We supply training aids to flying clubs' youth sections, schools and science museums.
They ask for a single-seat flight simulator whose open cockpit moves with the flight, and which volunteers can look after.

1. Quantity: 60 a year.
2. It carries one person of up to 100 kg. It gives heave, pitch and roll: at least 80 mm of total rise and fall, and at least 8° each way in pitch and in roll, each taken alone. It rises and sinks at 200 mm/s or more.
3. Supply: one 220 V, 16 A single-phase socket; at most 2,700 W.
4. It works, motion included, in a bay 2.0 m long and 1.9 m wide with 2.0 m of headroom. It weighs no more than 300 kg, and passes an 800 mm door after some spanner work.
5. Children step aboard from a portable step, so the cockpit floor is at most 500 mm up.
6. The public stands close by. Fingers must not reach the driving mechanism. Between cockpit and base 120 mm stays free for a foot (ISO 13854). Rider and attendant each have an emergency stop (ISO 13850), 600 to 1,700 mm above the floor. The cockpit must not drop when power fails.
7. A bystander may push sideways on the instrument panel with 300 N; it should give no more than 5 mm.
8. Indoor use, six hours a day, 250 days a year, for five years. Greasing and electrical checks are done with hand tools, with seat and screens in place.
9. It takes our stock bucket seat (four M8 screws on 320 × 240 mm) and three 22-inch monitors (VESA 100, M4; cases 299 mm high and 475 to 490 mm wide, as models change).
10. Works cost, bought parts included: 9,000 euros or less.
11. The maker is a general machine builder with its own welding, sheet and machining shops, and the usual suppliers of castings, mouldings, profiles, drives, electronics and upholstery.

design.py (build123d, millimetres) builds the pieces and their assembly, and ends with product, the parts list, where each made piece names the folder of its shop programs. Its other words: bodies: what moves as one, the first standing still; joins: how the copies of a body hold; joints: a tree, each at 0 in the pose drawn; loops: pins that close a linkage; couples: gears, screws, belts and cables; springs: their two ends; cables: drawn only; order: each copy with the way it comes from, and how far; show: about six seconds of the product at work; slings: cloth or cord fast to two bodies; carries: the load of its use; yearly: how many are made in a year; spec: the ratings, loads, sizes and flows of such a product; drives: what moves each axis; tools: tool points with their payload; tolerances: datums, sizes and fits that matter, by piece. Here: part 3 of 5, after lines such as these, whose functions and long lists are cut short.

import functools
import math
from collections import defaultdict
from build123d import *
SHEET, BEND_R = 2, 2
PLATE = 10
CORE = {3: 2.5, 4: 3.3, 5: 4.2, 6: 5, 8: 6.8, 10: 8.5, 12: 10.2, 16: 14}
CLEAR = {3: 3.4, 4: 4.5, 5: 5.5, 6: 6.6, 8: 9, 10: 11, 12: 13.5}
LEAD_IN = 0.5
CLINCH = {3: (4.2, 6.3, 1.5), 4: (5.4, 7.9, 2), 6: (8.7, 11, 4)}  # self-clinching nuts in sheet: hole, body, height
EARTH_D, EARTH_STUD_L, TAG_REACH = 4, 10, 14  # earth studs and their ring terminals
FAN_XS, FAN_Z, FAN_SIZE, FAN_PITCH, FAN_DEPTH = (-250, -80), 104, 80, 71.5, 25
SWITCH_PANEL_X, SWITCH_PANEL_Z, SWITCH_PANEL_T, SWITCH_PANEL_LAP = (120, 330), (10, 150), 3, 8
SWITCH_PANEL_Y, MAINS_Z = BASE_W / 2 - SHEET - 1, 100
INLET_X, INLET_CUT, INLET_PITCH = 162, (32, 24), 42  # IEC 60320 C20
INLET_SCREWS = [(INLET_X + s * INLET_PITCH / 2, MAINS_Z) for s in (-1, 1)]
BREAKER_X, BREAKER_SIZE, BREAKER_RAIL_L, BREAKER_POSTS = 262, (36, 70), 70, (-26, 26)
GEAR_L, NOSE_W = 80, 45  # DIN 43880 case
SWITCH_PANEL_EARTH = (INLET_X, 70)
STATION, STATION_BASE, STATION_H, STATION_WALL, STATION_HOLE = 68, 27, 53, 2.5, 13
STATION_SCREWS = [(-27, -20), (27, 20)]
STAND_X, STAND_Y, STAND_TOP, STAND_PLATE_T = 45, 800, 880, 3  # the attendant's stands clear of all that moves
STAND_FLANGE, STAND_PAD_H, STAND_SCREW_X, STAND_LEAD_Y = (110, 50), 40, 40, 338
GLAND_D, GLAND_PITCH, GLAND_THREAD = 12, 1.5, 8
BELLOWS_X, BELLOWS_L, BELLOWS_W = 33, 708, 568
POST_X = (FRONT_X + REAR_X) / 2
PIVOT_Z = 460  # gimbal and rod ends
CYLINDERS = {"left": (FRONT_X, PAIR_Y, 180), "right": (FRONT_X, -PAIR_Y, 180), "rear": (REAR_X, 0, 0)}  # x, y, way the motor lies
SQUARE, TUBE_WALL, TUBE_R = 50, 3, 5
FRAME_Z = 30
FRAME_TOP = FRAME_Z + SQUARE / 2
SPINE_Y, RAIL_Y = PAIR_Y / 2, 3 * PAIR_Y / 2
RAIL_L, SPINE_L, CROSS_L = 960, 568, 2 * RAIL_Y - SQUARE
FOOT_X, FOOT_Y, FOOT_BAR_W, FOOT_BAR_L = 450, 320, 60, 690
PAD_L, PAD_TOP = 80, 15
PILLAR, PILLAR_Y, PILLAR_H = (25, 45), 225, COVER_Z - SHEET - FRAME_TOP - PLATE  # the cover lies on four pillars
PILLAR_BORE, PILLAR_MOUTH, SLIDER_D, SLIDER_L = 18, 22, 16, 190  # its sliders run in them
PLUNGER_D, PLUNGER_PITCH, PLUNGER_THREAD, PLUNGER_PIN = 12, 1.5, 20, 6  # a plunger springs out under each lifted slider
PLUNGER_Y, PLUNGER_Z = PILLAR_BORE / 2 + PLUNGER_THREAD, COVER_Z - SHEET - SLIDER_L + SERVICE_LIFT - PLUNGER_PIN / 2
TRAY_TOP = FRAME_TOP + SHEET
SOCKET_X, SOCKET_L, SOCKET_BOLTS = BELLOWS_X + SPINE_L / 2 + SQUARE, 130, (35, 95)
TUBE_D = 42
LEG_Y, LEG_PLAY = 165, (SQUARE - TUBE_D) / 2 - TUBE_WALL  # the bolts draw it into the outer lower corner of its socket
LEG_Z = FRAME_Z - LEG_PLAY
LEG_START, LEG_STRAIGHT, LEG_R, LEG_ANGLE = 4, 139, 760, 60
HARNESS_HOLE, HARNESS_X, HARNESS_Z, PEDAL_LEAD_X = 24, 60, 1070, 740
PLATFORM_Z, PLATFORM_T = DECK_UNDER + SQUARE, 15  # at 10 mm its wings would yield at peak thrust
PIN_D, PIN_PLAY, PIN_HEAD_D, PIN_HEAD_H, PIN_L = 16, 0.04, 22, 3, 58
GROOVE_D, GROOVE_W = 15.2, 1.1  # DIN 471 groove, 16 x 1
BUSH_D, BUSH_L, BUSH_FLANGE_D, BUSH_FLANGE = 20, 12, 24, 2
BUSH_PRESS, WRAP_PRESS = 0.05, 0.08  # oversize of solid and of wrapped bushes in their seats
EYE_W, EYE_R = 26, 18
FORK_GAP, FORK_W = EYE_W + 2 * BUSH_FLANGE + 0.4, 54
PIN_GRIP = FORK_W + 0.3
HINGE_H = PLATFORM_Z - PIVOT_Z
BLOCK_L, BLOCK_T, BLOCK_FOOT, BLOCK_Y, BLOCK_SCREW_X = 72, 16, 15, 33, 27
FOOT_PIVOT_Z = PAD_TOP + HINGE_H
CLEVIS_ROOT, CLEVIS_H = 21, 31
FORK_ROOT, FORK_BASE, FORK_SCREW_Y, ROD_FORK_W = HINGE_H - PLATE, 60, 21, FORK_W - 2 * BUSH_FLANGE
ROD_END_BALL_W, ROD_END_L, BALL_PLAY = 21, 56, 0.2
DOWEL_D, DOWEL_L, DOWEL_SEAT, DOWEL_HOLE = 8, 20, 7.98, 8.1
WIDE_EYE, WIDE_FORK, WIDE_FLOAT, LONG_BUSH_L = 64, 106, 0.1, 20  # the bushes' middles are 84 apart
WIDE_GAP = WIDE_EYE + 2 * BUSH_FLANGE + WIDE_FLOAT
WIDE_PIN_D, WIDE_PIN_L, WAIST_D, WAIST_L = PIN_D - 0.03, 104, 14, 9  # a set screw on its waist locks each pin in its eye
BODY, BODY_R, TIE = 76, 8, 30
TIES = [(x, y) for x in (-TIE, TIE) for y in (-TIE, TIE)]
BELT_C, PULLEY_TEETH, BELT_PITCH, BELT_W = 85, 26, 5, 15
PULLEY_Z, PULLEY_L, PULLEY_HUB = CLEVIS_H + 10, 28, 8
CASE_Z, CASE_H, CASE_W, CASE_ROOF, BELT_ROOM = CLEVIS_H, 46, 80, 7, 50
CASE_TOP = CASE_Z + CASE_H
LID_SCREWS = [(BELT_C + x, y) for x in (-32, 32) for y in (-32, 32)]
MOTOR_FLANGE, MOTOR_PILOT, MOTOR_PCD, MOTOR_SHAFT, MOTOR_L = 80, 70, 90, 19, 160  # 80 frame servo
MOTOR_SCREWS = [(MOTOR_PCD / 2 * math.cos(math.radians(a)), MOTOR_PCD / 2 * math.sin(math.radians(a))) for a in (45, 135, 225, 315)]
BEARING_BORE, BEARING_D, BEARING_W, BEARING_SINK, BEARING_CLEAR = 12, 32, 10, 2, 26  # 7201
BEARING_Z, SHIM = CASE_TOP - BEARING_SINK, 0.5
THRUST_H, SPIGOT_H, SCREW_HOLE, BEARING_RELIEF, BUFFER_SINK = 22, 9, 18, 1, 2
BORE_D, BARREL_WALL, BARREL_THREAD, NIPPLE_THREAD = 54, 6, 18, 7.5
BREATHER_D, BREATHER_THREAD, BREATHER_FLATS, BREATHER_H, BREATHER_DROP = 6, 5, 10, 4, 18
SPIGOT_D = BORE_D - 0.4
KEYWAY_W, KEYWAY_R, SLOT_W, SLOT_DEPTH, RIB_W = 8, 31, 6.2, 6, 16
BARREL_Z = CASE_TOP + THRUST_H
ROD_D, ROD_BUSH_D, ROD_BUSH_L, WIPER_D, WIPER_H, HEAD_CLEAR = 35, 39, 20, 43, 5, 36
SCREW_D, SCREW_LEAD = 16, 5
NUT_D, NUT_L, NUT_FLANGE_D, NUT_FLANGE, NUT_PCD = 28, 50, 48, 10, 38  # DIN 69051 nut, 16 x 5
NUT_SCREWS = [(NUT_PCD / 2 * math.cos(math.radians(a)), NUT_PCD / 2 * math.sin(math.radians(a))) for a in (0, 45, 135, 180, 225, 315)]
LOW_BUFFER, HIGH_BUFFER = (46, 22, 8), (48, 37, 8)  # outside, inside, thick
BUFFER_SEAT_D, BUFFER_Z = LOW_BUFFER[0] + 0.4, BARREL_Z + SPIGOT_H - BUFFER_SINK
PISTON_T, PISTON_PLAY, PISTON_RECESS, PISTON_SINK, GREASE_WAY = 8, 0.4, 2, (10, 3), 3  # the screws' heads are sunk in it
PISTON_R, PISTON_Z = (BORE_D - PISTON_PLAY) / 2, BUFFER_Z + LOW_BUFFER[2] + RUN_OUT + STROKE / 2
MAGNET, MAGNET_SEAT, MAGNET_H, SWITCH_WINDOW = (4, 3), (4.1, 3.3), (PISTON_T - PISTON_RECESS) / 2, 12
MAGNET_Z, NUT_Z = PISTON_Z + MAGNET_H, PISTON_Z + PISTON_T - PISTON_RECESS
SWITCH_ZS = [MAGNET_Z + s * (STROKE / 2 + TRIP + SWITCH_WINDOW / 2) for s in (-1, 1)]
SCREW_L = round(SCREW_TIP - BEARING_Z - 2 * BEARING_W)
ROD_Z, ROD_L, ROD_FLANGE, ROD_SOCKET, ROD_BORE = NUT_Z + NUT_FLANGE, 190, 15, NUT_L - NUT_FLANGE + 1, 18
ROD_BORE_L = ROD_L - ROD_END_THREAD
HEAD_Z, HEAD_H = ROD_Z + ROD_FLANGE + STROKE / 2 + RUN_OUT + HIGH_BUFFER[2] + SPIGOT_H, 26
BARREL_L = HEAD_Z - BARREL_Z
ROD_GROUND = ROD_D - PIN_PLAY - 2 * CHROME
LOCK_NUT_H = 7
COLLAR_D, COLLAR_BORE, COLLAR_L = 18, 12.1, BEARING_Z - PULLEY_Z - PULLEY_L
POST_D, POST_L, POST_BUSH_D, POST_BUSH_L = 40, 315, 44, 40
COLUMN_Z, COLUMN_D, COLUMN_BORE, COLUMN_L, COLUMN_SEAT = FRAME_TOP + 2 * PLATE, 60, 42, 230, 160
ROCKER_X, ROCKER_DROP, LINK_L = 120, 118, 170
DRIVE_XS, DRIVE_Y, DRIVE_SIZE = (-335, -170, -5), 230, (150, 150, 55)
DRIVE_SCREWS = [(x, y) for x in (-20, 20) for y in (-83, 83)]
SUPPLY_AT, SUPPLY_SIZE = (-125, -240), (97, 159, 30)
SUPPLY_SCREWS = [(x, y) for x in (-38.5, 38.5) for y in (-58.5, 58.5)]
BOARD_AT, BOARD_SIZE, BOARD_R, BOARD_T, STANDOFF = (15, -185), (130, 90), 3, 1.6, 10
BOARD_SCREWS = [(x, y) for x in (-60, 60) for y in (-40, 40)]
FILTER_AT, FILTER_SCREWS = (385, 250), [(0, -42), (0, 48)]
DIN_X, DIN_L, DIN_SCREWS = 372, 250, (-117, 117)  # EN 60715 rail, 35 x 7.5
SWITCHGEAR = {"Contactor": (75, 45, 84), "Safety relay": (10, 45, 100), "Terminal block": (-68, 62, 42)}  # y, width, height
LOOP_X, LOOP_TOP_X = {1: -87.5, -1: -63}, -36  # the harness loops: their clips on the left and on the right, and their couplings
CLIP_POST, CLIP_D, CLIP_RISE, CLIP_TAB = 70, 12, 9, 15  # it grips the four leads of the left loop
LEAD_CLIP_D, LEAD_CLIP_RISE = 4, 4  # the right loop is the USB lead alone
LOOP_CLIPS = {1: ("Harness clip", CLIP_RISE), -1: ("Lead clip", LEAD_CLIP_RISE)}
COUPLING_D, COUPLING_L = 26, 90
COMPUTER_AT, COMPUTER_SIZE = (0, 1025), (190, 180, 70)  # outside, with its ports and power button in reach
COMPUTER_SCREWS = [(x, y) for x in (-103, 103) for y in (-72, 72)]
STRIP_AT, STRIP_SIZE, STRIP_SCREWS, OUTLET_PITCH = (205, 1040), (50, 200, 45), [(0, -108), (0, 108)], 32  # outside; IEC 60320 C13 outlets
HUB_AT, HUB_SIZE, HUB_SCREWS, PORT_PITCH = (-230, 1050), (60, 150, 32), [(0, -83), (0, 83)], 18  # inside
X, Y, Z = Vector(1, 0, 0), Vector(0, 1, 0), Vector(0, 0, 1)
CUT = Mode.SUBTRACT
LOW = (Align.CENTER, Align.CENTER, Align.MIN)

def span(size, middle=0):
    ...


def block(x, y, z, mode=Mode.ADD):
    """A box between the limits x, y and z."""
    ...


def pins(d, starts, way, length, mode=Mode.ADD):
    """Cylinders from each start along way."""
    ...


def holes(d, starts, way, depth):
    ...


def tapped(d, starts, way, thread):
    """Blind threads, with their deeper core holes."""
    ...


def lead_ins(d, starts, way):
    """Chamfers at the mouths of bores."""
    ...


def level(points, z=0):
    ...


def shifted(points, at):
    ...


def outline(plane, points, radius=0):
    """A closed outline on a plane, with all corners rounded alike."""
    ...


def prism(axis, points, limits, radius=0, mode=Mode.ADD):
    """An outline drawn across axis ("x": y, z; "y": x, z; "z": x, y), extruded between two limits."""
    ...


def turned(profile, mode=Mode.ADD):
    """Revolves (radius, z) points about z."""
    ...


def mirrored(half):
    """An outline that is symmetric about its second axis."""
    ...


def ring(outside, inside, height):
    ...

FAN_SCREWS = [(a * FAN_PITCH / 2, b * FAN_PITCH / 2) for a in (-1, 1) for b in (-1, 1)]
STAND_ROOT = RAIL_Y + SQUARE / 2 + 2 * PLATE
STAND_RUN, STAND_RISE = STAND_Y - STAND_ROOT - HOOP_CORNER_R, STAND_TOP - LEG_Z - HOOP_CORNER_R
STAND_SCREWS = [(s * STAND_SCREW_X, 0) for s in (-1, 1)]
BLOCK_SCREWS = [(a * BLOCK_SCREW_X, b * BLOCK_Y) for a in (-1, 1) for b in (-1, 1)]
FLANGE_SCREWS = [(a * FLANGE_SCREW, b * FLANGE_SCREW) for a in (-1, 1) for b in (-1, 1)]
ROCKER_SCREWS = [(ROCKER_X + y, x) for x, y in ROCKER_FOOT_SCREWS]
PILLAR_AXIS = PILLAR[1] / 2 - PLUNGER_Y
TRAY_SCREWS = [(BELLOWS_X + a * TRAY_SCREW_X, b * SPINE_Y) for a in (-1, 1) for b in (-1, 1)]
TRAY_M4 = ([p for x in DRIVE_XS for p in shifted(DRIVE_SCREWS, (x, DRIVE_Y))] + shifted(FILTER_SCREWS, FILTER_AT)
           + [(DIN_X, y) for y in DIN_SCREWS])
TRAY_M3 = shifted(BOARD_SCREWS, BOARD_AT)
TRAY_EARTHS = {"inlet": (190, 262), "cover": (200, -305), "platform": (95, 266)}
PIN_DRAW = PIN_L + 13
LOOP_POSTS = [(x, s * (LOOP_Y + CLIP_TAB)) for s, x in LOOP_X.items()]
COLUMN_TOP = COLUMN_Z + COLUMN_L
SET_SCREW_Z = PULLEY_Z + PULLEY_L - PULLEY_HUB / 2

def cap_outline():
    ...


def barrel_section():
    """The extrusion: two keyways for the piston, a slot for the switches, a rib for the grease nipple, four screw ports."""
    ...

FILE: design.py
NIPPLE_SEAT = (0, -BODY / 2, MAGNET_Z - BARREL_Z)  # in line with the piston's grease way at mid stroke
BREATHER_SEAT = (BODY / 2, 0, BARREL_L - BREATHER_DROP)  # opens into a keyway, above the piston's travel
BREATHER_WALL = BODY / 2 - KEYWAY_R


def make_barrel():
    with BuildPart() as barrel:
        extrude(barrel_section(), amount=BARREL_L)
        holes(6, level(TIES), Z, BARREL_THREAD)
        holes(6, level(TIES, BARREL_L), -Z, BARREL_THREAD)
        holes(6, [NIPPLE_SEAT], Y, NIPPLE_THREAD)
        holes(CORE[6], [NIPPLE_SEAT], Y, BODY / 2)
        holes(BREATHER_D, [BREATHER_SEAT], -X, BREATHER_WALL)
    return barrel.part


HEAD_BORE_D, HEAD_BORE_DEPTH = 11, 6.5


def make_cylinder_head():
    with BuildPart() as head:
        extrude(cap_outline(), amount=HEAD_H)
        pins(SPIGOT_D, [(0, 0, 0)], -Z, SPIGOT_H)
        chamfer(head.edges().sort_by(Axis.Z)[0], LEAD_IN)
        holes(HEAD_CLEAR, [(0, 0, -SPIGOT_H)], Z, HEAD_H + SPIGOT_H)
        holes(ROD_BUSH_D, [(0, 0, -SPIGOT_H)], Z, ROD_BUSH_L)
        lead_ins(ROD_BUSH_D, [(0, 0, -SPIGOT_H)], Z)
        holes(WIPER_D, [(0, 0, HEAD_H)], -Z, WIPER_H)
        lead_ins(WIPER_D, [(0, 0, HEAD_H)], -Z)
        holes(HEAD_BORE_D, level(TIES, HEAD_H), -Z, HEAD_BORE_DEPTH)
    return head.part


def make_piston():
    """Under the nut's flange; its flat face meets the low buffer."""
    with BuildPart() as piston:
        with BuildSketch() as plan:
            Circle(PISTON_R)
            RectangleRounded(2 * KEYWAY_R - 1, KEYWAY_W - PISTON_PLAY, 1)
            Circle(SCREW_HOLE / 2, mode=CUT)
            with Locations(*NUT_SCREWS):
                Circle(CLEAR[5] / 2, mode=CUT)
        extrude(amount=PISTON_T)
        with BuildSketch():  # reliefs at the roots of the keys
            with GridLocations(2 * 26.9, KEYWAY_W - PISTON_PLAY + 3.2, 2, 2):
                Circle(1.6)
        extrude(amount=PISTON_T, mode=CUT)
        holes(NUT_FLANGE_D + 0.1, [(0, 0, PISTON_T)], -Z, PISTON_RECESS)
        holes(PISTON_SINK[0], level(NUT_SCREWS), Z, PISTON_SINK[1])
        holes(GREASE_WAY, [(0, -PISTON_R, MAGNET_H)], Y, PISTON_R)  # leads to the screw, right under the nut
        holes(MAGNET_SEAT[0], [(0, PISTON_R, MAGNET_H)], -Y, MAGNET_SEAT[1])  # the magnet faces the limit switches
        with Locations(Plane(origin=(0, PISTON_R - MAGNET_SEAT[1], MAGNET_H), z_dir=-Y)):  # the drill's point
            Cone(MAGNET_SEAT[0] / 2, 0, 0.3 * MAGNET_SEAT[0], align=LOW, mode=CUT)
    return piston.part


ROD_SCREW_THREAD = 9


def make_piston_rod():
    r, flange, socket = ROD_GROUND / 2, NUT_FLANGE_D / 2, NUT_D / 2 + 0.05
    with BuildPart() as rod:
        turned([(socket + LEAD_IN, 0), (flange - LEAD_IN, 0), (flange, LEAD_IN), (flange, ROD_FLANGE), (r, ROD_FLANGE), (r, ROD_L - 2),
                (r - 1, ROD_L), (16 / 2, ROD_L),
                (16 / 2, ROD_BORE_L), (ROD_BORE / 2, ROD_BORE_L - 0.4), (ROD_BORE / 2, ROD_SOCKET), (socket, ROD_SOCKET),
                (socket, LEAD_IN)])  # M16 for the rod end
        tapped(5, level(NUT_SCREWS), Z, ROD_SCREW_THREAD)
    return rod.part


def make_low_buffer():
    return ring(*LOW_BUFFER)


def make_high_buffer():
    return ring(*HIGH_BUFFER)


def make_screw_collar():
    return ring(COLLAR_D, COLLAR_BORE, COLLAR_L)


def make_controller_board():
    with BuildPart() as board:
        with BuildSketch():
            RectangleRounded(*BOARD_SIZE, BOARD_R)
            with Locations(*BOARD_SCREWS):
                Circle(3.2 / 2, mode=CUT)
        extrude(amount=BOARD_T)
    return board.part


# ================================================================ bought parts of the drives
SCREW_END = -(BEARING_Z + 2 * BEARING_W - CASE_Z - 3)
KEY_Z, KEY_L = PULLEY_Z + 6, 16


def make_ball_screw():
    """z = 0 is the shoulder on the bearings; the end is machined for pulley, key and lock nut."""
    with BuildPart() as screw:
        Cylinder(SCREW_D / 2, SCREW_L, align=LOW)
        chamfer(screw.edges().sort_by(Axis.Z)[-1], 0.8)
        pins(BEARING_BORE, [(0, 0, 0)], -Z, -SCREW_END)
        low = KEY_Z - BEARING_Z - 2 * BEARING_W
        block((3.5, 7), span(4), (low, low + KEY_L), CUT)
    return screw.part


def make_ball_nut():
    with BuildPart() as nut:
        Cylinder(NUT_FLANGE_D / 2, NUT_FLANGE, align=LOW)
        Box(NUT_FLANGE_D, 40, NUT_FLANGE, align=LOW, mode=Mode.INTERSECT)
        holes(CLEAR[5], level(NUT_SCREWS), Z, NUT_FLANGE)
        Cylinder(NUT_D / 2, NUT_L, align=LOW)
        chamfer(nut.edges().filter_by(GeomType.CIRCLE).sort_by(Axis.Z)[-1], 0.8)
        holes(SCREW_D + 0.4, [(0, 0, 0)], Z, NUT_L)
    return nut.part


def make_pulley_key():
    with BuildPart() as key:
        block((3.5, 7.5), span(4), (0, KEY_L))
    return key.part


PULLEY_R = PULLEY_TEETH * BELT_PITCH / math.tau
PULLEY_TIP, BELT_BACK = PULLEY_R - 0.57, PULLEY_R + 1.17


def pulley(bore, key, keyway):
    """HTD 5M, hub up."""
    teeth = PULLEY_L - PULLEY_HUB
    with BuildPart() as wheel:
        with BuildSketch(Plane.XY.offset(1.5)):
            Circle(PULLEY_TIP)
            with PolarLocations(PULLEY_TIP - 0.6, PULLEY_TEETH):
                Circle(1.6, mode=CUT)
        extrude(amount=teeth - 3)
        pins(46, [(0, 0, 0), (0, 0, teeth - 1.5)], Z, 1.5)
        pins(33, [(0, 0, teeth)], Z, PULLEY_HUB)
        holes(bore, [(0, 0, 0)], Z, PULLEY_L)
        block((0, bore / 2 + keyway), span(key), (0, PULLEY_L), CUT)
        if bore == MOTOR_SHAFT:
            holes(4, [(0, 0, SET_SCREW_Z - PULLEY_Z)], X, 17)
    return wheel.part


def make_timing_belt():
    """Drawn to the land between its teeth."""
    with BuildPart() as belt:
        with BuildSketch():
            with Locations((BELT_C / 2, 0)):
                SlotCenterToCenter(BELT_C, 2 * BELT_BACK)
                SlotCenterToCenter(BELT_C, 2 * PULLEY_TIP, mode=CUT)
        extrude(amount=BELT_W)
    return belt.part


MOTOR_PLUGS, PLUG_Z = {"motor": (52, -13), "encoder": (52, 13)}, (105, 150)  # angled plugs; the motor's also carries the brake


def make_servo_motor():
    """Flange face on z = 0, shaft down."""
    half = MOTOR_FLANGE / 2
    with BuildPart() as motor:
        with BuildSketch():
            RectangleRounded(MOTOR_FLANGE, MOTOR_FLANGE, 5)
        extrude(amount=MOTOR_L)
        with BuildSketch(Plane.XY.offset(8)):  # room for the screws
            with GridLocations(MOTOR_FLANGE, MOTOR_FLANGE, 2, 2):
                RectangleRounded(29, 29, 7)
        extrude(amount=MOTOR_L, mode=CUT)
        for z in (88, 128):  # joints of stator, brake and encoder cap
            with BuildSketch(Plane.XY.offset(z)):
                Rectangle(2 * half, 2 * half)
                Rectangle(2 * half - 2, 2 * half - 2, mode=CUT)
            extrude(amount=1, mode=CUT)
        pins(MOTOR_PILOT, [(0, 0, 0)], -Z, 3)
        pins(20, level(MOTOR_PLUGS.values(), PLUG_Z[0]), Z, PLUG_Z[1] - PLUG_Z[0])
        pins(16, level(MOTOR_PLUGS.values(), PLUG_Z[1] - 10), -X, 14)
        holes(CLEAR[6], level(MOTOR_SCREWS), Z, 8)
        holes(20.1, [(0, 0, -3)], Z, 143)
        holes(45, [(0, 0, 19.5)], Z, 61)
    return motor.part


def make_servo_rotor():
    with BuildPart() as rotor:
        pins(MOTOR_SHAFT, [(0, 0, 0)], -Z, 35)
        pins(20, [(0, 0, 0)], Z, 139)
        pins(44, [(0, 0, 20)], Z, 60)
        block((0, MOTOR_SHAFT / 2 + 2.5), span(6), (-33, -8))  # key
    return rotor.part


def make_rod_end():
    """Ball's centre at the origin, bore along x."""
    with BuildPart() as body:
        pins(42, [(-7.5, 0, 0)], X, 15)
        fillet(body.edges().filter_by(GeomType.CIRCLE), 2)
        turned([(0, -17), (9, -17), (9, -23), (8, -26), (8, 2 - ROD_END_L), (6.6, -ROD_END_L), (0, -ROD_END_L)])
        Sphere(14.32, mode=CUT)
    return body.part


def make_rod_end_ball():
    with BuildPart() as ball:
        Sphere(14.29)
        Box(ROD_END_BALL_W, 30, 30, mode=Mode.INTERSECT)
        holes(PIN_D, [(-15, 0, 0)], X, 30)
    return ball.part


def flanged_bush(length):
    """z = 0 under its flange; it points down. Like all bushes, it is drawn with the bore that it has when pressed in."""
    seat = (BUSH_D + BUSH_PRESS) / 2
    with BuildPart() as bush:
        turned([(PIN_D / 2, BUSH_FLANGE), (BUSH_FLANGE_D / 2, BUSH_FLANGE), (BUSH_FLANGE_D / 2, 0), (seat, 0), (seat, BUSH_FLANGE - length),
                (PIN_D / 2, BUSH_FLANGE - length)])
    return bush.part


def make_dowel():
    with BuildPart() as dowel:
        Cylinder(DOWEL_D / 2, DOWEL_L, align=LOW)
        chamfer(dowel.edges().filter_by(GeomType.CIRCLE), 0.8)
    return dowel.part


def make_grease_nipple():
    """Its thread points down, its head along x."""
    head = [(0, 0), (3, 0), (3, 4.5), (2.45, 5.9), (2.45, 7.3), (3.25, 8.3), (3.25, 9.4), (1.6, 12), (0, 12)]
    with BuildPart() as nipple:
        with BuildSketch():
            RegularPolygon(4.5, 6, major_radius=False, rotation=30)
        extrude(amount=12.5)
        pins(6, [(0, 0, 0)], -Z, 5.5)
        revolve(outline(Plane.XY.offset(8), [(x, r) for r, x in head]), Axis((0, 0, 8), X))
        holes(2.5, [(0, 0, 8)], -Z, 13.5)
    return nipple.part


def make_breather():
    """Its thread points down; the air that the rod displaces passes through the sintered disc in its head."""
    with BuildPart() as breather:
        with BuildSketch():
            RegularPolygon(BREATHER_FLATS / 2, 6, major_radius=False)
        extrude(amount=BREATHER_H)
        pins(BREATHER_D, [(0, 0, 0)], -Z, BREATHER_THREAD)
        holes(3.5, [(0, 0, -BREATHER_THREAD)], Z, BREATHER_THREAD + BREATHER_H)
        holes(8, [(0, 0, BREATHER_H)], -Z, 2)  # the porous disc is drawn as open
    return breather.part


def make_retaining_ring():
    with BuildPart() as part:
        add(ring(19.6, GROOVE_D, 1))
        block(span(0.5), (-10, 0), (0, 1), CUT)
    return part.part


def make_limit_switch():
    with BuildPart() as switch:
        block(span(SLOT_W), (0, SLOT_DEPTH), span(24))
    return switch.part


# ================================================================ bought electrics; each stands on z = 0
def cased(size, screws, ear=16):
    """A unit's case with a mounting ear at each screw."""
    with BuildPart() as unit:
        with BuildSketch():
            RectangleRounded(size[0], size[1], 3)
        extrude(amount=size[2])
        with BuildSketch():
            with Locations(*screws):
                RectangleRounded(ear + 2, ear + 2, 3)
        extrude(amount=2)
        holes(CLEAR[4], level(screws), Z, 2)
    return unit.part


DRIVE_PLUGS = {"mains": -58, "motor": -32, "safety": -10, "signal": 8, "low limit": 26, "high limit": 44, "encoder": 62}


def make_servo_drive():
    """Lies on its side; its plugs face -y."""
    length, depth, high = DRIVE_SIZE
    with BuildPart() as drive:
        add(cased(DRIVE_SIZE, DRIVE_SCREWS))
        with Locations((0, 40, high)), GridLocations(9, 0, 15, 1):  # heat sink
            Box(5, 70, 30, mode=CUT)
        for x in DRIVE_PLUGS.values():
            block(span(14 if x > -20 else 22, x), (-depth / 2 - 3, -depth / 2), (22, 44))
    return drive.part


COMPUTER_PORTS, PORT_H = {"video 1": 40, "video 2": 15, "video 3": -10, "hub": -40}, 25


def make_computer():
    """Video and hub plug in at -x and the mains at +x; the edge at +y is the user's."""
    length, depth, high = COMPUTER_SIZE
    with BuildPart() as computer:
        add(cased(COMPUTER_SIZE, COMPUTER_SCREWS))
        with Locations((0, 0, high)), GridLocations(10, 0, 17, 1):
            Box(5, depth, 16, mode=CUT)
        for y in COMPUTER_PORTS.values():
            block(span(2, -length / 2), span(15, y), span(7, PORT_H), CUT)
        block(span(2, length / 2), span(24), span(17, PORT_H), CUT)
        for x, wide, tall in ((-30, 13, 6), (-10, 13, 6), (20, 16, 13)):  # two USB sockets and the network
            block(span(wide, x), span(16, depth / 2), span(tall, PORT_H), CUT)
        holes(6, [(x, depth / 2, PORT_H) for x in (50, 65)], -Y, 8)  # headset
        pins(12, [(-65, depth / 2, PORT_H)], Y, 1.5)  # power button
    return computer.part


def make_power_supply():
    length, depth, high = SUPPLY_SIZE
    with BuildPart() as supply:
        Box(*SUPPLY_SIZE, align=LOW)
        block(span(length - 6), (depth / 2 - 17, depth / 2), (16, high), CUT)
        with Locations((0, depth / 2 - 8, 16)), GridLocations(9.5, 0, 7, 1):  # terminals
            Cylinder(3, 3, align=LOW)
        holes(3, level(SUPPLY_SCREWS), Z, 5)
    return supply.part


def make_mains_filter():
    return cased((50, 74, 32), [(0, y - 3) for _, y in FILTER_SCREWS])


def din_rail(length, screws, d):
    with BuildPart() as rail:
        prism("y", mirrored([(13.5, 0), (13.5, 6.5), (17.5, 6.5), (17.5, 7.5), (12.5, 7.5), (12.5, 1)]), span(length))
        holes(CLEAR[d], [(0, y, 0) for y in screws], Z, 1)
    return rail.part

def switchgear(width, high, lever=False):
    """Clips over the rail's lips; its terminals are on the two shoulders."""
    shoulder = min(high, 50)
    with BuildPart() as unit:
        block(span(GEAR_L), span(width), (4, shoulder))
        block(span(NOSE_W), span(width), (7.5, high + 2))
        prism("y", mirrored([(16.5, 0), (16.5, 6.5), (17.5, 6.5), (17.5, 7.5)]), span(width), mode=CUT)
        count = int(width // 11)
        holes(6, [(x, (k - (count - 1) / 2) * 11, shoulder) for x in (-31, 31) for k in range(count)], -Z, 3)
        if lever:  # and its test button
            block((2, 9), span(width - 6), (high, high + 10))
            pins(7, [(-12, 0, high)], Z, 4)
    return unit.part


def make_socket_strip():
    with BuildPart() as strip:
        add(cased(STRIP_SIZE, STRIP_SCREWS))
        with Locations((0, 0, STRIP_SIZE[2])), GridLocations(0, OUTLET_PITCH, 1, 5):
            Box(30, 22, 2, mode=CUT)
        pins(12, [(0, 88, STRIP_SIZE[2])], Z, 3)  # fuse
    return strip.part


def make_usb_hub():
    with BuildPart() as hub:
        add(cased(HUB_SIZE, HUB_SCREWS))
        with Locations((0, 0, HUB_SIZE[2])), GridLocations(0, PORT_PITCH, 1, 7):
            Box(13, 6, 2, mode=CUT)
    return hub.part


def make_fan():
    with BuildPart() as frame:
        with BuildSketch():
            RectangleRounded(FAN_SIZE, FAN_SIZE, 4)
            Circle(38.2, mode=CUT)
            with Locations(*FAN_SCREWS):
                Circle(4 / 2, mode=CUT)
        extrude(amount=FAN_DEPTH)
        with BuildSketch():
            Circle(17.5)
            Rectangle(78, 4)
            Rectangle(4, 78)
        extrude(amount=3)
        pins(3, [(0, 0, 3)], Z, 15)
    return frame.part


def make_fan_rotor():
    with BuildPart() as rotor:
        pins(35, [(0, 0, 3.5)], Z, 20)
        with PolarLocations(26, 7), Locations(Location((0, 0, 13.5), (50, 0, 0))):
            Box(20, 18, 1.2)
        holes(3.05, [(0, 0, 3.5)], Z, 14.5)
    return rotor.part


def make_mains_inlet():
    with BuildPart() as inlet:
        with BuildSketch():
            RectangleRounded(52, 32, 6)
            with GridLocations(INLET_PITCH, 0, 2, 1):
                Circle(CLEAR[3] / 2, mode=CUT)
        extrude(amount=3)
        with BuildSketch():
            RectangleRounded(INLET_CUT[0] - 0.6, INLET_CUT[1] - 0.6, 2)
        extrude(amount=-28)
        block(span(28), span(20), (-17, 3), CUT)
        for x, y in ((-6.5, -4), (6.5, -4), (0, 4)):
            block(span(5, x), span(2, y), (-17, -3))
    return inlet.part


CONTACTS_Z = 12


def make_station_base():
    """Its lead comes in through the knock-out in its floor."""
    with BuildPart() as base:
        with BuildSketch():
            RectangleRounded(STATION, STATION, 5)
        extrude(amount=STATION_BASE)
        with BuildSketch(Plane.XY.offset(STATION_WALL)):
            RectangleRounded(STATION - 2 * STATION_WALL, STATION - 2 * STATION_WALL, 3)
        extrude(amount=STATION_BASE, mode=CUT)
        holes(CLEAR[4], level(STATION_SCREWS), Z, STATION_WALL)
        holes(STATION_HOLE, [(0, 0, 0)], Z, STATION_WALL)
    return base.part


def make_station_lid():
    """With the guard ring, and the two contact blocks under it."""
    with BuildPart() as lid:
        with BuildSketch(Plane.XY.offset(STATION_BASE)):
            RectangleRounded(STATION, STATION, 5)
        extrude(amount=STATION_H - STATION_BASE)
        fillet(lid.edges().group_by(Axis.Z)[-1], 2)
        with BuildSketch(Plane.XY.offset(STATION_BASE)):
            RectangleRounded(STATION - 2 * STATION_WALL, STATION - 2 * STATION_WALL, 3)
        extrude(amount=STATION_H - STATION_BASE - STATION_WALL, mode=CUT)
        with BuildSketch(Plane.XY.offset(STATION_H)):
            Circle(31.5)
            Circle(29, mode=CUT)
        extrude(amount=30)
        block(span(STATION), span(32), (STATION_H + 5, STATION_H + 30), CUT)  # gaps for the fingers that turn the head
        pins(29.5, [(0, 0, STATION_H)], Z, 11)
        block(span(20), span(38), (CONTACTS_Z, STATION_H - STATION_WALL))
        holes(6, [(a * 27.5, b * 27.5, STATION_H) for a in (-1, 1) for b in (-1, 1)], -Z, 1.5)  # its sunk screws
    return lid.part


def make_stop_head():
    """z = 0 is the station's lid."""
    with BuildPart() as head:
        turned([(0, 11), (9, 11), (9, 20), (20, 22), (20, 33), (14, 38), (0, 39)])
    return head.part


GLAND_H = 22


def make_gland():
    """Its thread points down."""
    with BuildPart() as gland:
        with BuildSketch():
            RegularPolygon(7.5, 6, major_radius=False)
        extrude(amount=3.5)
        turned([(0, -GLAND_THREAD), (GLAND_D / 2, -GLAND_THREAD), (GLAND_D / 2, 5.5), (8.4, 5.5), (8.4, 16), (6, GLAND_H), (0, GLAND_H)])
        holes(5, [(0, 0, -GLAND_THREAD)], Z, GLAND_THREAD + GLAND_H)
    return gland.part


def make_lamp():
    with BuildPart() as lamp:
        pins(5.8, [(0, 0, 0)], Z, 1)
        pins(5, [(0, 0, 1)], Z, 7.6)
        fillet(lamp.edges().sort_by(Axis.Z)[-1], 2.4)
    return lamp.part


def make_toggle_switch():
    """Body and lever in one"""
    with BuildPart() as switch:
        block(span(8), span(13), (-10, 0))
        pins(6, [(0, 0, 0)], Z, 9)
        pins(2.4, [(0, 0, 8)], (0, -0.12, 1), 13)
    return switch.part


# ================================================================ standard parts
# The button heads have a locking patch; all other screws, the clip posts and the standoffs are fitted with medium thread locker.
HEADS = {"ISO4762": {4: (7, 4), 5: (8.5, 5), 6: (10, 6), 8: (13, 8), 10: (16, 10), 12: (18, 12)},
         "ISO7380": {4: (7.6, 2.2), 5: (9.5, 2.75), 6: (10.5, 3.3)}, "ISO7045": {3: (5.6, 2.4)}}
KEYS = {3: 2, 4: 3, 5: 4, 6: 5, 8: 6, 10: 8, 12: 10}
SCREW_KINDS = {"Cap screw": "ISO4762", "Nylon patch screw": "ISO7380", "Pan screw": "ISO7045", "Set screw": "ISO4026"}


def screw_size(name):
    kind, _, size = name.rpartition(" M")
    return SCREW_KINDS[kind], *map(int, size.split("x"))


def make_screw(name):
    """Origin under the head; the shank points down."""
    standard, d, length = screw_size(name)
    across, high = HEADS.get(standard, {}).get(d, (d, 0))
    r, tip = across / 2, min(0.12 * d, 0.6)
    head = {"ISO4762": [(d / 2, 0), (r, 0), (r, 0.9 * high), (0.9 * r, high), (0, high)], "ISO4026": [(d / 2, 0), (0, 0)]}
    domed = [(d / 2, 0), (r, 0), (r, 0.2 * high), (0.8 * r, 0.65 * high), (0.45 * r, high), (0, high)]
    profile = head.get(standard, domed)
    top = profile[-1][1]
    with BuildPart() as screw:
        turned([(0, -length), (d / 2 - tip, -length), (d / 2, tip - length), *profile])
        with BuildSketch(Plane.XY.offset(top)):
            if standard == "ISO7045":
                Rectangle(2.6, 0.6)
                Rectangle(0.6, 2.6)
            else:
                RegularPolygon(KEYS[d] / 2 * (1 if standard == "ISO4762" else 0.7), 6, major_radius=False)
        extrude(amount=-0.35 * d, mode=CUT)
    return screw.part


def make_nut(d, flats, high, collar=0):
    with BuildPart() as nut:
        with BuildSketch():
            RegularPolygon(flats / 2, 6, major_radius=False)
        extrude(amount=high)
        if collar:
            pins(flats - 1, [(0, 0, high)], Z, collar)
        holes(d, [(0, 0, 0)], Z, high + collar)
    return nut.part


WASHER = (20, 10.5, 2)  # ISO 7089 M10


def make_clinch_nut(d):
    """Its body stands on z = 0; its shank points down into the sheet."""
    shank, body, high = CLINCH[d]
    with BuildPart() as nut:
        turned([(d / 2, -0.9), (shank / 2, -0.9), (shank / 2, 0), (body / 2, 0), (body / 2, high), (d / 2, high)])
    return nut.part


def make_earth_stud():
    """Pressed in flush with the sheet's far face, z = 0."""
    with BuildPart() as stud:
        Cylinder(EARTH_D / 2, EARTH_STUD_L, align=LOW)
        chamfer(stud.edges().sort_by(Axis.Z)[-1], 0.45)
    return stud.part


STANDOFFS = {"Board standoff": (3, 5.5, STANDOFF, 6), "Clip post": (6, 10, CLIP_POST, 8)}  # thread, flats, height, stud


def make_standoff(d, flats, high, stud):
    with BuildPart() as standoff:
        with BuildSketch():
            RegularPolygon(flats / 2, 6, major_radius=False)
        extrude(amount=high)
        pins(d, [(0, 0, 0)], -Z, stud)
        holes(d, [(0, 0, high)], -Z, 7)
    return standoff.part


def make_harness_clip(bore=CLIP_D, rise=CLIP_RISE):
    """Its screw is at the origin; the harness runs along x, on the side of -y."""
    with BuildPart() as clip:
        with BuildSketch(Plane.YZ):
            with Locations((-CLIP_TAB, rise)):
                Circle(rise)
            Polygon((-CLIP_TAB + 1, 0), (6.5, 0), (6.5, 1.6), (-CLIP_TAB + 1, 1.6), align=None)
            with Locations((-CLIP_TAB, rise)):
                Circle(bore / 2, mode=CUT)
        extrude(amount=6, both=True)
        holes(CLEAR[6], [(0, 0, 0)], Z, 1.6)
    return clip.part


def make_lead_clip():
    return make_harness_clip(LEAD_CLIP_D, LEAD_CLIP_RISE)


def make_harness_coupling():
    """Plug and socket, screwed together; its lug lies like a clip's."""
    with BuildPart() as coupling:
        block(span(12), (-CLIP_TAB, 6.5), (0, 1.6))
        pins(2 * CLIP_RISE - 1, [(-8, -CLIP_TAB, CLIP_RISE)], X, 16)
        for s in (-1, 1):
            pins(COUPLING_D, [(s * 8, -CLIP_TAB, CLIP_RISE)], s * X, 20)
            pins(COUPLING_D - 6, [(s * 8, -CLIP_TAB, CLIP_RISE)], s * X, COUPLING_L / 2 - 8)
        holes(CLEAR[6], [(0, 0, 0)], Z, 1.6)
    return coupling.part


def make_plunger_body():
    """z = 0 under its hexagon; the pin points down."""
    with BuildPart() as body:
        with BuildSketch():
            RegularPolygon(7, 6, major_radius=False)
        extrude(amount=7)
        pins(PLUNGER_D, [(0, 0, 0)], -Z, PLUNGER_THREAD)
        holes(PLUNGER_PIN + 0.06, [(0, 0, 7)], -Z, PLUNGER_THREAD + 7)
    return body.part


def make_plunger_pin():
    """Pushed back by the cover's slider."""
    r, tip = PLUNGER_PIN / 2, SLIDER_D / 2 - PLUNGER_Y
    with BuildPart() as plunger:
        turned([(0, tip), (r - 0.5, tip), (r, tip + 0.5), (r, 12), (8, 12), (8, 20), (12.5, 26), (12.5, 30), (8, 35), (0, 36)])
    return plunger.part


FOOT_STUD, FOOT_D, SOLE_T = (30, 85), 60, 3


def make_levelling_foot():
    with BuildPart() as foot:
        turned([(0, SOLE_T), (FOOT_D / 2, SOLE_T), (FOOT_D / 2, 7), (12, 18), (0, 18)])
        with BuildSketch(Plane.XY.offset(18)):
            RegularPolygon(10, 6, major_radius=False)
        extrude(amount=FOOT_STUD[0] - 18)
        pins(16, [(0, 0, FOOT_STUD[0])], Z, FOOT_STUD[1] - FOOT_STUD[0])
    return foot.part


def make_foot_sole():
    with BuildPart() as sole:
        Cylinder(FOOT_D / 2, SOLE_T, align=LOW)
    return sole.part


def make_harness_grommet():
    with BuildPart() as grommet:
        r = HARNESS_HOLE / 2
        turned([(r - 1, 2), (r + 3, 2), (r + 3, 0), (r + 0.2, 0), (r + 0.2, -7), (r - 0.5, -8), (r - 2, -8), (r - 2, 1)])
    return grommet.part


def make_cable_tie():
    """Round a motor and its two cables."""
    half, notch, (x, y) = MOTOR_FLANGE / 2, MOTOR_FLANGE / 2 - 14.5, MOTOR_PLUGS["encoder"]
    side = [(-half, notch), (-notch, half), (notch, half), (half + 0.5, notch + 1), (x + 4.1, y + 2.5)]
    with BuildPart() as tie:
        with BuildSketch():
            inner = Polygon(*[(u, -v) for u, v in side], *reversed(side), align=None)
            offset(amount=1.2)
            add(inner, mode=CUT)
        extrude(amount=4.8)
    return tie.part


def tube_plug(outside, inside):
    with BuildPart() as plug:
        r = inside / 2
        ribs = [p for z in (-3, -7, -11) for p in ((r - 1.5, z), (r + 0.3, z), (r + 0.3, z - 0.5), (r - 1.5, z - 1.2))]
        turned([(0, 1.5), (outside / 2 - 1, 1.5), (outside / 2, 0.8), (outside / 2, 0), (r - 1.5, 0), *ribs, (r - 3, ribs[-1][1]),
                (r - 3, 0), (0, 0)])
    return plug.part


def make_leg_glide():
    """Saddle under the tip of a leg, which lies along x."""
    with BuildPart() as glide:
        pins(16, [(0, 0, 0)], Z, 11)
        holes(TUBE_D + 0.2, [(-20, 0, LEG_Z)], X, 40)
    return glide.part


def make_magnet():
    with BuildPart() as magnet:
        Cylinder(MAGNET[0] / 2, MAGNET[1], align=LOW)
    return magnet.part


def make_earth_tag():
    with BuildPart() as tag:
        with BuildSketch():
            Circle(4.5)
            with Locations((0, 9)):
                Rectangle(5, 18)
            Circle(4.3 / 2, mode=CUT)
        extrude(amount=1)
    return tag.part


# ================================================================ where each copy stands, and the order of assembly
PLACES, BODIES, JOINS, NAMED = defaultdict(list), defaultdict(list, base=[]), [], {}
HERE = Location()


def put(piece, place=HERE, body="base"):
    """Places a copy, and gives its name."""
    PLACES[piece].append(place)
    BODIES[body].append(f"{piece}-{len(PLACES[piece])}")
    return BODIES[body][-1]


def facing(point, way, across=None):
    """A place whose z points along way."""
    return Location(Plane(origin=point, x_dir=across, z_dir=way))


def join(how, copy, *others):
    JOINS.extend([copy, other, how] for other in others)


def step(copies, way=None, travel=60):
    copies = [copies] if isinstance(copies, str) else list(copies)
    return {"put": copies} if way is None else {"put": copies, "from": [round(v, 6) for v in way], "travel": travel}


def group(name, steps, way, travel):
    """Built on the bench, then put in as one."""
    return [{"group": name, "steps": steps}, step("@" + name, way, travel)]


def turn_of(frame, way):
    return (frame * Pos(way)).position - frame.position


def screws(name, seats, way, body="base", frame=HERE, reach=2):
    """Screws with their heads toward way, and the step that drives them."""
    return step([put(name, frame * facing(seat, way), body) for seat in seats], turn_of(frame, way), screw_size(name)[2] + reach)


def nuts(name, seats, way, body="base", travel=16):
    return step([put(name, facing(seat, way), body) for seat in seats], way, travel)


def fitted(piece, how, host, seats, way, body="base", frame=HERE, travel=12):
    """Clinch nuts, welded bushes and grommets, which come from way and stay in their host."""
    names = [put(piece, frame * facing(seat, way), body) for seat in seats]
    join(how, host, *names)
    return step(names, turn_of(frame, way), travel)


def earth_point(sheet, seat):
    """A stud of its own in a sheet, with ring terminal and lock nut. seat lies on the near face; the terminal points along its y."""
    stud, way = put("Earth stud", seat * Pos(0, 0, -SHEET)), turn_of(seat, Z)
    join("press", stud, sheet)
    return [step(stud, -way, 12), step(put("Earth tag", seat), way, 12), step(put("Lock nut M4", seat * Pos(0, 0, 1)), way, 12)]


def bushes(eye, frame, way, body):
    """Two flanged bushes, pressed into an eye from both sides."""
    steps = []
    for s in (-1, 1):
        bush = put("Flanged bush", frame * facing(way * (s * EYE_W / 2), way * s), body)
        join("press", bush, eye)
        steps.append(step(bush, turn_of(frame, way * s), 14))
    return steps


def long_bushes(fork, centre, way, body):
    """Pressed into the lugs of a wide fork from between them."""
    return [fitted("Long bush", "press", fork, [centre + way * (s * WIDE_GAP / 2)], -s * way, body, travel=LONG_BUSH_L) for s in (-1, 1)]


def wide_pin(centre, way, screw, body):
    """It comes from way, and its set screw from screw."""
    return [step(put("Wide pin", facing(centre, way), body), way, WIDE_FORK + 2),
            screws("Set screw M8x10", [centre + screw * (WAIST_D / 2 + 10)], screw, body)]


def dowel(host, x, y):
    """The platform plate lands on it."""
    return fitted("Dowel", "press", host, [(x, y, PLATFORM_Z - DOWEL_L / 2)], Z, "platform")


def along(copy, *moves):
    return {"put": [copy], "path": [[round(v, 3) for v in move] for move in moves]}


def pin(centre, way, body, path=()):
    """A hinge pin with its head toward way, and its retaining ring. The path leads out from where the pin is fitted."""
    seat = facing(centre + way * (FORK_W / 2), way)
    shaft, clip = put("Hinge pin", seat, body), put("Retaining ring", seat * Pos(0, 0, -PIN_GRIP - 1.05), body)
    join("snap", clip, shaft)
    return [along(shaft, way * PIN_DRAW, *path), along(clip, way * -6)]


def cross_hinge(name, frame, fixed, moving):
    """Cross shaft along y in two bearing blocks."""
    shaft = put("Cross shaft", frame * facing((0, 0, 0), Y, X), moving)
    steps = [step(shaft), *bushes(shaft, frame, X, moving)]
    for s in (-1, 1):
        bearing = put("Bearing block", frame * Pos(0, s * BLOCK_Y, 0), fixed)
        bush = put("Flanged bush", frame * facing((0, s * (BLOCK_Y - BLOCK_T / 2), 0), -s * Y), fixed)
        join("press", bush, bearing)
        steps += group(f"{name} block {s + 2}", [step(bearing), step(bush, turn_of(frame, -s * Y), 14)], turn_of(frame, s * Y), 24)
    return [*group(name, steps, turn_of(frame, Z), 130),
            screws("Cap screw M8x25", level(BLOCK_SCREWS, BLOCK_FOOT - HINGE_H), Z, fixed, frame)]


ACROSS = Rot(0, 0, 90)
PILLARS = [(a * FOOT_X, b * PILLAR_Y) for a in (-1, 1) for b in (-1, 1)]
STAND_SEAT = facing((STAND_X, STAND_ROOT, LEG_Z), Y, X)


def lay_base_frame():
    """MIG welded in a jig, then powder coated."""
    spines = [put("Base spine", Pos(BELLOWS_X, s * SPINE_Y, FRAME_Z)) for s in (-1, 1)]
    crosses = [put("Base cross tube", Pos(BELLOWS_X + s * (SPINE_L + SQUARE) / 2, 0, FRAME_Z) * ACROSS) for s in (-1, 1)]
    rails = [put("Base rail", Pos(0, s * RAIL_Y, FRAME_Z)) for s in (-1, 1)]
    sockets = [put("Leg socket", Pos(SOCKET_X + SOCKET_L / 2, s * (LEG_Y - LEG_PLAY), FRAME_Z) * Rot(0, 0, 90 - 90 * s)) for s in (-1, 1)]
    bars = [put("Rear foot bar", Pos(-FOOT_X, 0, FRAME_TOP)), put("Front foot bar", Pos(FOOT_X, 0, FRAME_TOP))]
    left, right, rear = [put("Hinge pad", Pos(x, y, PAD_TOP - PLATE)) for x, y, _ in CYLINDERS.values()]
    pad = put("Post pad", Pos(POST_X, 0, FRAME_TOP))
    pillars = [put("Cover pillar", Pos(x, y, FRAME_TOP + PLATE) * Rot(0, 0, 0 if y > 0 else 180) * Pos(0, -PILLAR_AXIS)) for x, y in PILLARS]
    panel, stand_pad = put("Switch panel"), put("Stand pad", STAND_SEAT * Pos(0, 0, -2 * PLATE))
    join("weld", rails[1], panel, stand_pad)
    for cross in crosses:
        join("weld", cross, *spines, *rails)
    join("weld", crosses[1], *sockets)
    join("weld", bars[0], *rails, *pillars[:2])
    join("weld", bars[1], *rails, *sockets, *pillars[2:])
    join("weld", left, spines[1], rails[1])
    join("weld", right, spines[0], rails[0])
    join("weld", rear, *spines)
    join("weld", pad, *spines)
    steps = [step(crosses[0]), step(spines, Z), step(crosses[1], Z), step(rails, Z), step(sockets, X), step([left, right, rear], Z),
             step(bars, Z), step(pad, Z), step(pillars, Z), step([panel, stand_pad], Y)]
    steps += [fitted("Weld bush", "weld", spine, level(TRAY_SCREWS[k::2], FRAME_TOP), Z) for k, spine in enumerate(spines)]
    corners = [(a * FOOT_X, b * FOOT_Y) for a in (-1, 1) for b in (-1, 1)]
    for k, (x, y) in enumerate(corners):
        steps += group(f"foot {k + 1}", [step([put("Levelling foot", Pos(x, y, 0)), put("Foot sole", Pos(x, y, 0))]),
                                         step(put("Thin nut M16", Pos(x, y, FRAME_TOP - 8)), Z, 45)], -Z, 40)
    for x, y in PILLARS:
        out = Y * math.copysign(1, y)
        seat = facing(Vector(x, y, PLUNGER_Z) + out * PLUNGER_Y, out, X)
        steps.append(step([put("Plunger", seat), put("Plunger pin", seat)], out, PLUNGER_THREAD + 5))
    turn = math.radians(LEG_ANGLE)
    for s in (-1, 1):
        root = Pos(SOCKET_X + LEG_START, s * LEG_Y, LEG_Z) * Rot(90 - 90 * s, 0, 0)
        round_bend = lambda angle: Pos(SOCKET_X + LEG_START + LEG_STRAIGHT + LEG_R * math.sin(angle),
                                       s * (LEG_Y + LEG_R * (1 - math.cos(angle))), 0) * Rot(0, 0, s * math.degrees(angle))
        leg, plug = put("Floor leg", root), put("Leg plug", round_bend(turn) * facing((0, 0, LEG_Z), X))
        glide = put("Leg glide", round_bend(turn - 40 / LEG_R))
        join("press", plug, leg)
        join("glue", glide, leg)
        sleeves = fitted("Leg sleeve", "weld", leg, [(x - LEG_START, -TUBE_D / 2, 0) for x in SOCKET_BOLTS], Y, frame=root, travel=50)
        steps += group(f"leg {s + 2}", [step(leg), sleeves, step(plug, turn_of(round_bend(turn), X), 16), step(glide, -Z, 10)], X, 140)
        steps += [screws("Cap screw M10x60", [(SOCKET_X + x, s * (LEG_Y - TUBE_D / 2), LEG_Z) for x in SOCKET_BOLTS], -s * Y, reach=60),
                  nuts("Lock nut M10", [(SOCKET_X + x, s * (LEG_Y + TUBE_D / 2 + TUBE_WALL), LEG_Z) for x in SOCKET_BOLTS], s * Y)]
    return steps


def stop_station(seat, body):
    return [step(put("Stop station", seat, body), Z, 10), screws("Nylon patch screw M4x6", level(STATION_SCREWS, STATION_WALL), Z, body, seat),
            step([put("Stop station lid", seat, body), put("Stop button", seat * Pos(0, 0, STATION_H), body)], Z, 20)]


def lay_stop_stand():
    top = Pos(STAND_X, STAND_Y, STAND_TOP)
    stand, flange = put("Stop stand", Pos(STAND_SEAT.position) * ACROSS), put("Stand flange", STAND_SEAT * Pos(0, 0, -PLATE))
    plate, glide = put("Stand plate", top), put("Leg glide", Pos(STAND_X, STAND_ROOT + STAND_RUN - 15, 0) * ACROSS)
    join("weld", stand, flange, plate)
    join("glue", glide, stand)
    steps = [step(stand), step(flange, -Y, 10), step(plate, Z, 10), step(glide, -Z, 10),
             fitted("Harness grommet", "press", stand, [(STAND_X, STAND_LEAD_Y, LEG_Z + TUBE_D / 2)], Z),
             *stop_station(top * Pos(0, 0, STAND_PLATE_T), "base")]
    return [*group("stop stand", steps, Y, 30), step([put("Washer M10", STAND_SEAT * Pos(place)) for place in STAND_SCREWS], Y, 10),
            screws("Cap screw M10x20", level(STAND_SCREWS, WASHER[2]), Z, "base", STAND_SEAT)]


SWITCH_WALL = SWITCH_PANEL_Y - SWITCH_PANEL_T
BREAKER_SEAT = facing((BREAKER_X, SWITCH_WALL - CLIP_POST - 1, MAINS_Z), Y, X)


def lay_switch_panel():
    """The breaker is the main switch; its lever stands out of the panel, and its test button is flush with it."""
    inlet, earth = facing((INLET_X, SWITCH_PANEL_Y, MAINS_Z), Y, X), (SWITCH_PANEL_EARTH[0], SWITCH_WALL, SWITCH_PANEL_EARTH[1])
    rail, breaker = put("Breaker rail", BREAKER_SEAT), put("Breaker", BREAKER_SEAT)
    join("snap", breaker, rail)
    unit = [step(rail), step([put("Clip post", BREAKER_SEAT * Pos(0, y, 1)) for y in BREAKER_POSTS], Y, 10),
            step([put("Thin nut M6", BREAKER_SEAT * facing((0, y, 0), -Z)) for y in BREAKER_POSTS], -Y, 10), step(breaker, Y, 70)]
    return [step(put("Earth tag", facing(earth, -Y, Z)), -Y, 12), screws("Nylon patch screw M4x5", [Vector(earth) - Y], -Y),
            step(put("Mains inlet", inlet), Y, 35), screws("Pan screw M3x8", [(x, SWITCH_PANEL_Y + 3, z) for x, z in INLET_SCREWS], Y),
            *group("breaker", unit, -Y, 20),
            screws("Nylon patch screw M6x8", [(BREAKER_X, SWITCH_PANEL_Y, MAINS_Z + z) for z in BREAKER_POSTS], Y)]


def on_clip_post(piece, seat, body="base"):
    """A clip or coupling on its post; the harness runs along the seat's x."""
    way = turn_of(seat, Z)
    return [step(put("Clip post", seat, body), way, 10), step(put(piece, seat * Pos(0, 0, CLIP_POST), body), way, 10),
            screws("Nylon patch screw M6x8", [(0, 0, CLIP_POST + 1.6)], Z, body, seat)]


def lay_electrics():
    on_tray = lambda x, y: Pos(x, y, TRAY_TOP)
    tray = put("Electrics tray", Pos(0, 0, FRAME_TOP))
    steps = [step(tray), *[fitted(f"Clinch nut M{d}", "press", tray, level(places, FRAME_TOP), -Z)
                           for d, places in ((3, TRAY_M3), (4, TRAY_M4), (6, LOOP_POSTS))],
             *[s for place in TRAY_EARTHS.values() for s in earth_point(tray, on_tray(*place))],
             step(put("Power supply", on_tray(*SUPPLY_AT)), Z),
             screws("Pan screw M3x5", level(shifted(SUPPLY_SCREWS, SUPPLY_AT), FRAME_TOP), -Z),
             step([*[put("Servo drive", on_tray(x, DRIVE_Y)) for x in DRIVE_XS], put("Mains filter", on_tray(FILTER_AT[0], FILTER_AT[1] + 3))], Z),
             screws("Nylon patch screw M4x6", level(TRAY_M4[:-2], TRAY_TOP + 2), Z)]
    rail = put("DIN rail", on_tray(DIN_X, 0))
    steps += [step(rail, Z), screws("Nylon patch screw M4x6", level(TRAY_M4[-2:], TRAY_TOP + 1), Z)]
    for name, (y, _, _) in reversed(SWITCHGEAR.items()):
        unit = put(name, on_tray(DIN_X, y))
        join("snap", unit, rail)
        steps.append(step(unit, Z, 20))
    steps += [step([put("Board standoff", on_tray(x, y)) for x, y in TRAY_M3], Z, 10),
              step(put("Controller board", Pos(*BOARD_AT, TRAY_TOP + STANDOFF)), Z),
              screws("Pan screw M3x6", level(TRAY_M3, TRAY_TOP + STANDOFF + BOARD_T), Z)]
    for side, (x, y) in zip(LOOP_X, LOOP_POSTS):
        steps += on_clip_post(LOOP_CLIPS[side][0], facing((x, y, TRAY_TOP), Z, X * side))
    return [*group("electrics", steps, Z, 160), screws("Nylon patch screw M6x12", level(TRAY_SCREWS, TRAY_TOP), Z)]


def cylinder_frame(name):
    x, y, turn = CYLINDERS[name]
    return Pos(x, y, FOOT_PIVOT_Z) * Rot(0, 0, turn)


def lay_cylinder(name):
    frame, (x, y, _) = cylinder_frame(name), CYLINDERS[name]
    at = lambda z, x=0, y=0: frame * Pos(x, y, z)
    barrel, rod, spindle, rotor = (f"{name} {part}" for part in ("barrel", "rod", "screw", "rotor"))
    out = turn_of(frame, X)
    c = NAMED[name] = {}

    thrust = put("Thrust block", at(CASE_TOP), barrel)
    steps = [step(thrust), step(put("Bearing shim", at(BEARING_Z + 2 * BEARING_W), barrel), -Z, 25)]
    for z in (BEARING_Z + BEARING_W, BEARING_Z):
        steps.append(step([put("Screw bearing outer", at(z), barrel), put("Screw bearing inner", at(z), spindle)], -Z, 25))
    buffer = put("Low buffer", at(BUFFER_Z), barrel)
    join("glue", buffer, thrust)
    c["screw"], c["nut"] = put("Ball screw", at(BEARING_Z + 2 * BEARING_W), spindle), put("Ball nut", at(NUT_Z), rod)
    piston = put("Piston", at(PISTON_Z), rod)
    magnet = put("Piston magnet", frame * facing((0, PISTON_R - MAGNET_SEAT[1], MAGNET_Z), Y), rod)
    join("glue", magnet, piston)
    c["rod"] = put("Piston rod", at(ROD_Z), rod)
    steps += [step(buffer, Z, 10),
              *group(f"{name} ram", [step([c["screw"], c["nut"]]), step(piston, -Z, 145), step(magnet, turn_of(frame, Y), 10),
                                     step(c["rod"], Z, 110),
                                     screws("Nylon patch screw M5x20", level(NUT_SCREWS, PISTON_Z + PISTON_SINK[1]), -Z, rod, frame)], Z, 90),
              step(put("Screw collar", at(PULLEY_Z + PULLEY_L), spindle), -Z, 45), step(put("Pulley key", at(KEY_Z), spindle), out, 10),
              step(put("Belt case", at(CASE_Z), barrel), -Z, 60)]
    c["motor"], c["rotor"] = put("Servo motor", at(CASE_TOP, BELT_C), barrel), put("Servo rotor", at(CASE_TOP, BELT_C), rotor)
    c["screw pulley"], c["motor pulley"] = put("Screw pulley", at(PULLEY_Z), spindle), put("Motor pulley", at(PULLEY_Z, BELT_C), rotor)
    c["belt"] = put("Timing belt", at(PULLEY_Z + 2.5), barrel)
    steps += [step([c["motor"], c["rotor"]], Z, 45),
              screws("Cap screw M5x20", level(shifted(MOTOR_SCREWS, (BELT_C, 0)), CASE_TOP + 8), Z, barrel, frame),
              *group(f"{name} pulleys", [step([c["screw pulley"], c["motor pulley"]]), {"put": [c["belt"]], "in_place": "wound"}], -Z, 45),
              screws("Set screw M4x4", [(BELT_C + MOTOR_SHAFT / 2 + 6.5, 0, SET_SCREW_Z)], X, rotor, frame),
              step(put("Screw lock nut", at(PULLEY_Z - LOCK_NUT_H), spindle), -Z, 12)]
    tie = put("Cable tie", at(CASE_TOP + 40, BELT_C), barrel)
    join("tie", tie, c["motor"])
    steps.append({"put": [tie], "in_place": "tied"})
    c["barrel"] = put("Barrel", at(BARREL_Z), barrel)
    switches = [put("Limit switch", at(z, 0, BODY / 2 - SLOT_DEPTH), barrel) for z in SWITCH_ZS]
    for switch in switches:
        join("clamp", switch, c["barrel"])
    nipple = put("Grease nipple", at(BARREL_Z) * facing(NIPPLE_SEAT, -Y, -X), barrel)
    breather = put("Breather", at(BARREL_Z) * facing(BREATHER_SEAT, X), barrel)
    steps += [step(c["barrel"], Z, 280), step(switches, turn_of(frame, Y), 10), step(nipple, turn_of(frame, -Y), 10), step(breather, out, 10),
              step(put("Case lid", at(CASE_Z - SHEET), barrel), -Z, 10),
              screws("Nylon patch screw M4x10", level(LID_SCREWS, CASE_Z - SHEET), -Z, barrel, frame),
              step(put("Clevis", frame * Rot(180, 0, 0), barrel), -Z, 10),
              screws("Cap screw M6x90", level(TIES, CLEVIS_ROOT), -Z, barrel, frame)]
    head, bush, wiper = put("Cylinder head", at(HEAD_Z), barrel), put("Rod bush", at(HEAD_Z - SPIGOT_H),
                                                                      barrel), put("Rod wiper", at(HEAD_Z + HEAD_H - WIPER_H), barrel)
    buffer = put("High buffer", at(HEAD_Z - SPIGOT_H - HIGH_BUFFER[2]), barrel)
    join("press", head, bush, wiper)
    join("glue", buffer, head)
    steps += [*group(f"{name} head", [step(head), step(bush, -Z, 25), step(wiper, Z, 10), step(buffer, -Z, 10)], Z, 120),
              screws("Cap screw M6x35", level(TIES, HEAD_Z + HEAD_H - HEAD_BORE_DEPTH), Z, barrel, frame)]
    top = Pos(x, y, PIVOT_Z)
    steps += group(f"{name} rod end",
                   [step([put("Rod end", top, rod), put("Rod end ball", top, "platform")]),
                    step(put("Thin nut M16", at(ROD_Z + ROD_L), rod), -Z, 40)], Z, 35)
    fork = put("Rod fork", top * Rot(180, 0, 0), "platform")
    lined = [fitted("Fork bush", "press", fork, [X * (s * ROD_FORK_W / 2)], s * X, "platform", top, 16) for s in (-1, 1)]
    steps += [*group(f"{name} fork", [step(fork), *lined, dowel(fork, x, y)], Z, 50), *pin(top.position, out, "platform")]
    foot = Pos(x, y, FOOT_PIVOT_Z)
    return [*cross_hinge(f"{name} hinge", foot, "base", f"{name} cross"), *group(f"{name} cylinder", steps, Z, 60),
            *pin(foot.position, out, barrel, [Z * 14, Y * math.copysign(53, y), Z * 400])]


ROCKER_FOOT = Vector(POST_X + ROCKER_X, 0, FRAME_TOP + PLATE + HINGE_H)
ROCKER_TOP = Vector(POST_X + ROCKER_X, 0, PIVOT_Z - ROCKER_DROP)
KNEE = (ROCKER_FOOT + ROCKER_TOP) / 2 + X * math.sqrt(LINK_L**2 - ((ROCKER_TOP - ROCKER_FOOT).length / 2) ** 2)
GIMBAL = Pos(POST_X, 0, PIVOT_Z)


def rocker_link(fork, eye, hand, body):
    """A link with its bushes, and the pin in its eye; hand is the side of the set screw."""
    way = (eye - fork).normalized()
    screw = way.cross(Y) * hand
    link = put("Rocker link", facing(fork, screw, way), body)
    return [*group(body, [step(link), *long_bushes(link, fork, Y, body)], X, 70), *wide_pin(eye, -Y, screw, body)]


def lay_guide():
    """Post, gimbal and rocker are pinned together in the open, before the cylinders stand round them."""
    foot = put("Rocker foot", Pos(ROCKER_FOOT) * ACROSS)
    flange, column = put("Column flange", Pos(POST_X, 0, COLUMN_Z - PLATE)), put("Guide column", Pos(POST_X, 0, COLUMN_Z))
    low, high = [put("Post bush", Pos(POST_X, 0, z)) for z in (COLUMN_TOP - COLUMN_SEAT, COLUMN_TOP - POST_BUSH_L - 1)]
    join("weld", column, flange)
    join("press", column, low, high)
    return [*group("rocker foot", [step(foot), *long_bushes(foot, ROCKER_FOOT, Y, "base")], Z, 30),
            screws("Cap screw M8x20", level(shifted(ROCKER_SCREWS, (POST_X, 0)), ROCKER_FOOT.Z - FORK_ROOT), Z),
            *rocker_link(KNEE, ROCKER_FOOT, -1, "lower link"),
            *group("column", [step(flange), step(column, Z, 10), step(low, Z, 170), step(high, Z, 50)], Z, 30),
            screws("Cap screw M10x20", level(shifted(FLANGE_SCREWS, (POST_X, 0)), COLUMN_Z), Z),
            *lay_post(), *rocker_link(ROCKER_TOP, KNEE, 1, "upper link"), *wide_pin(ROCKER_TOP, -Y, X, "post")]
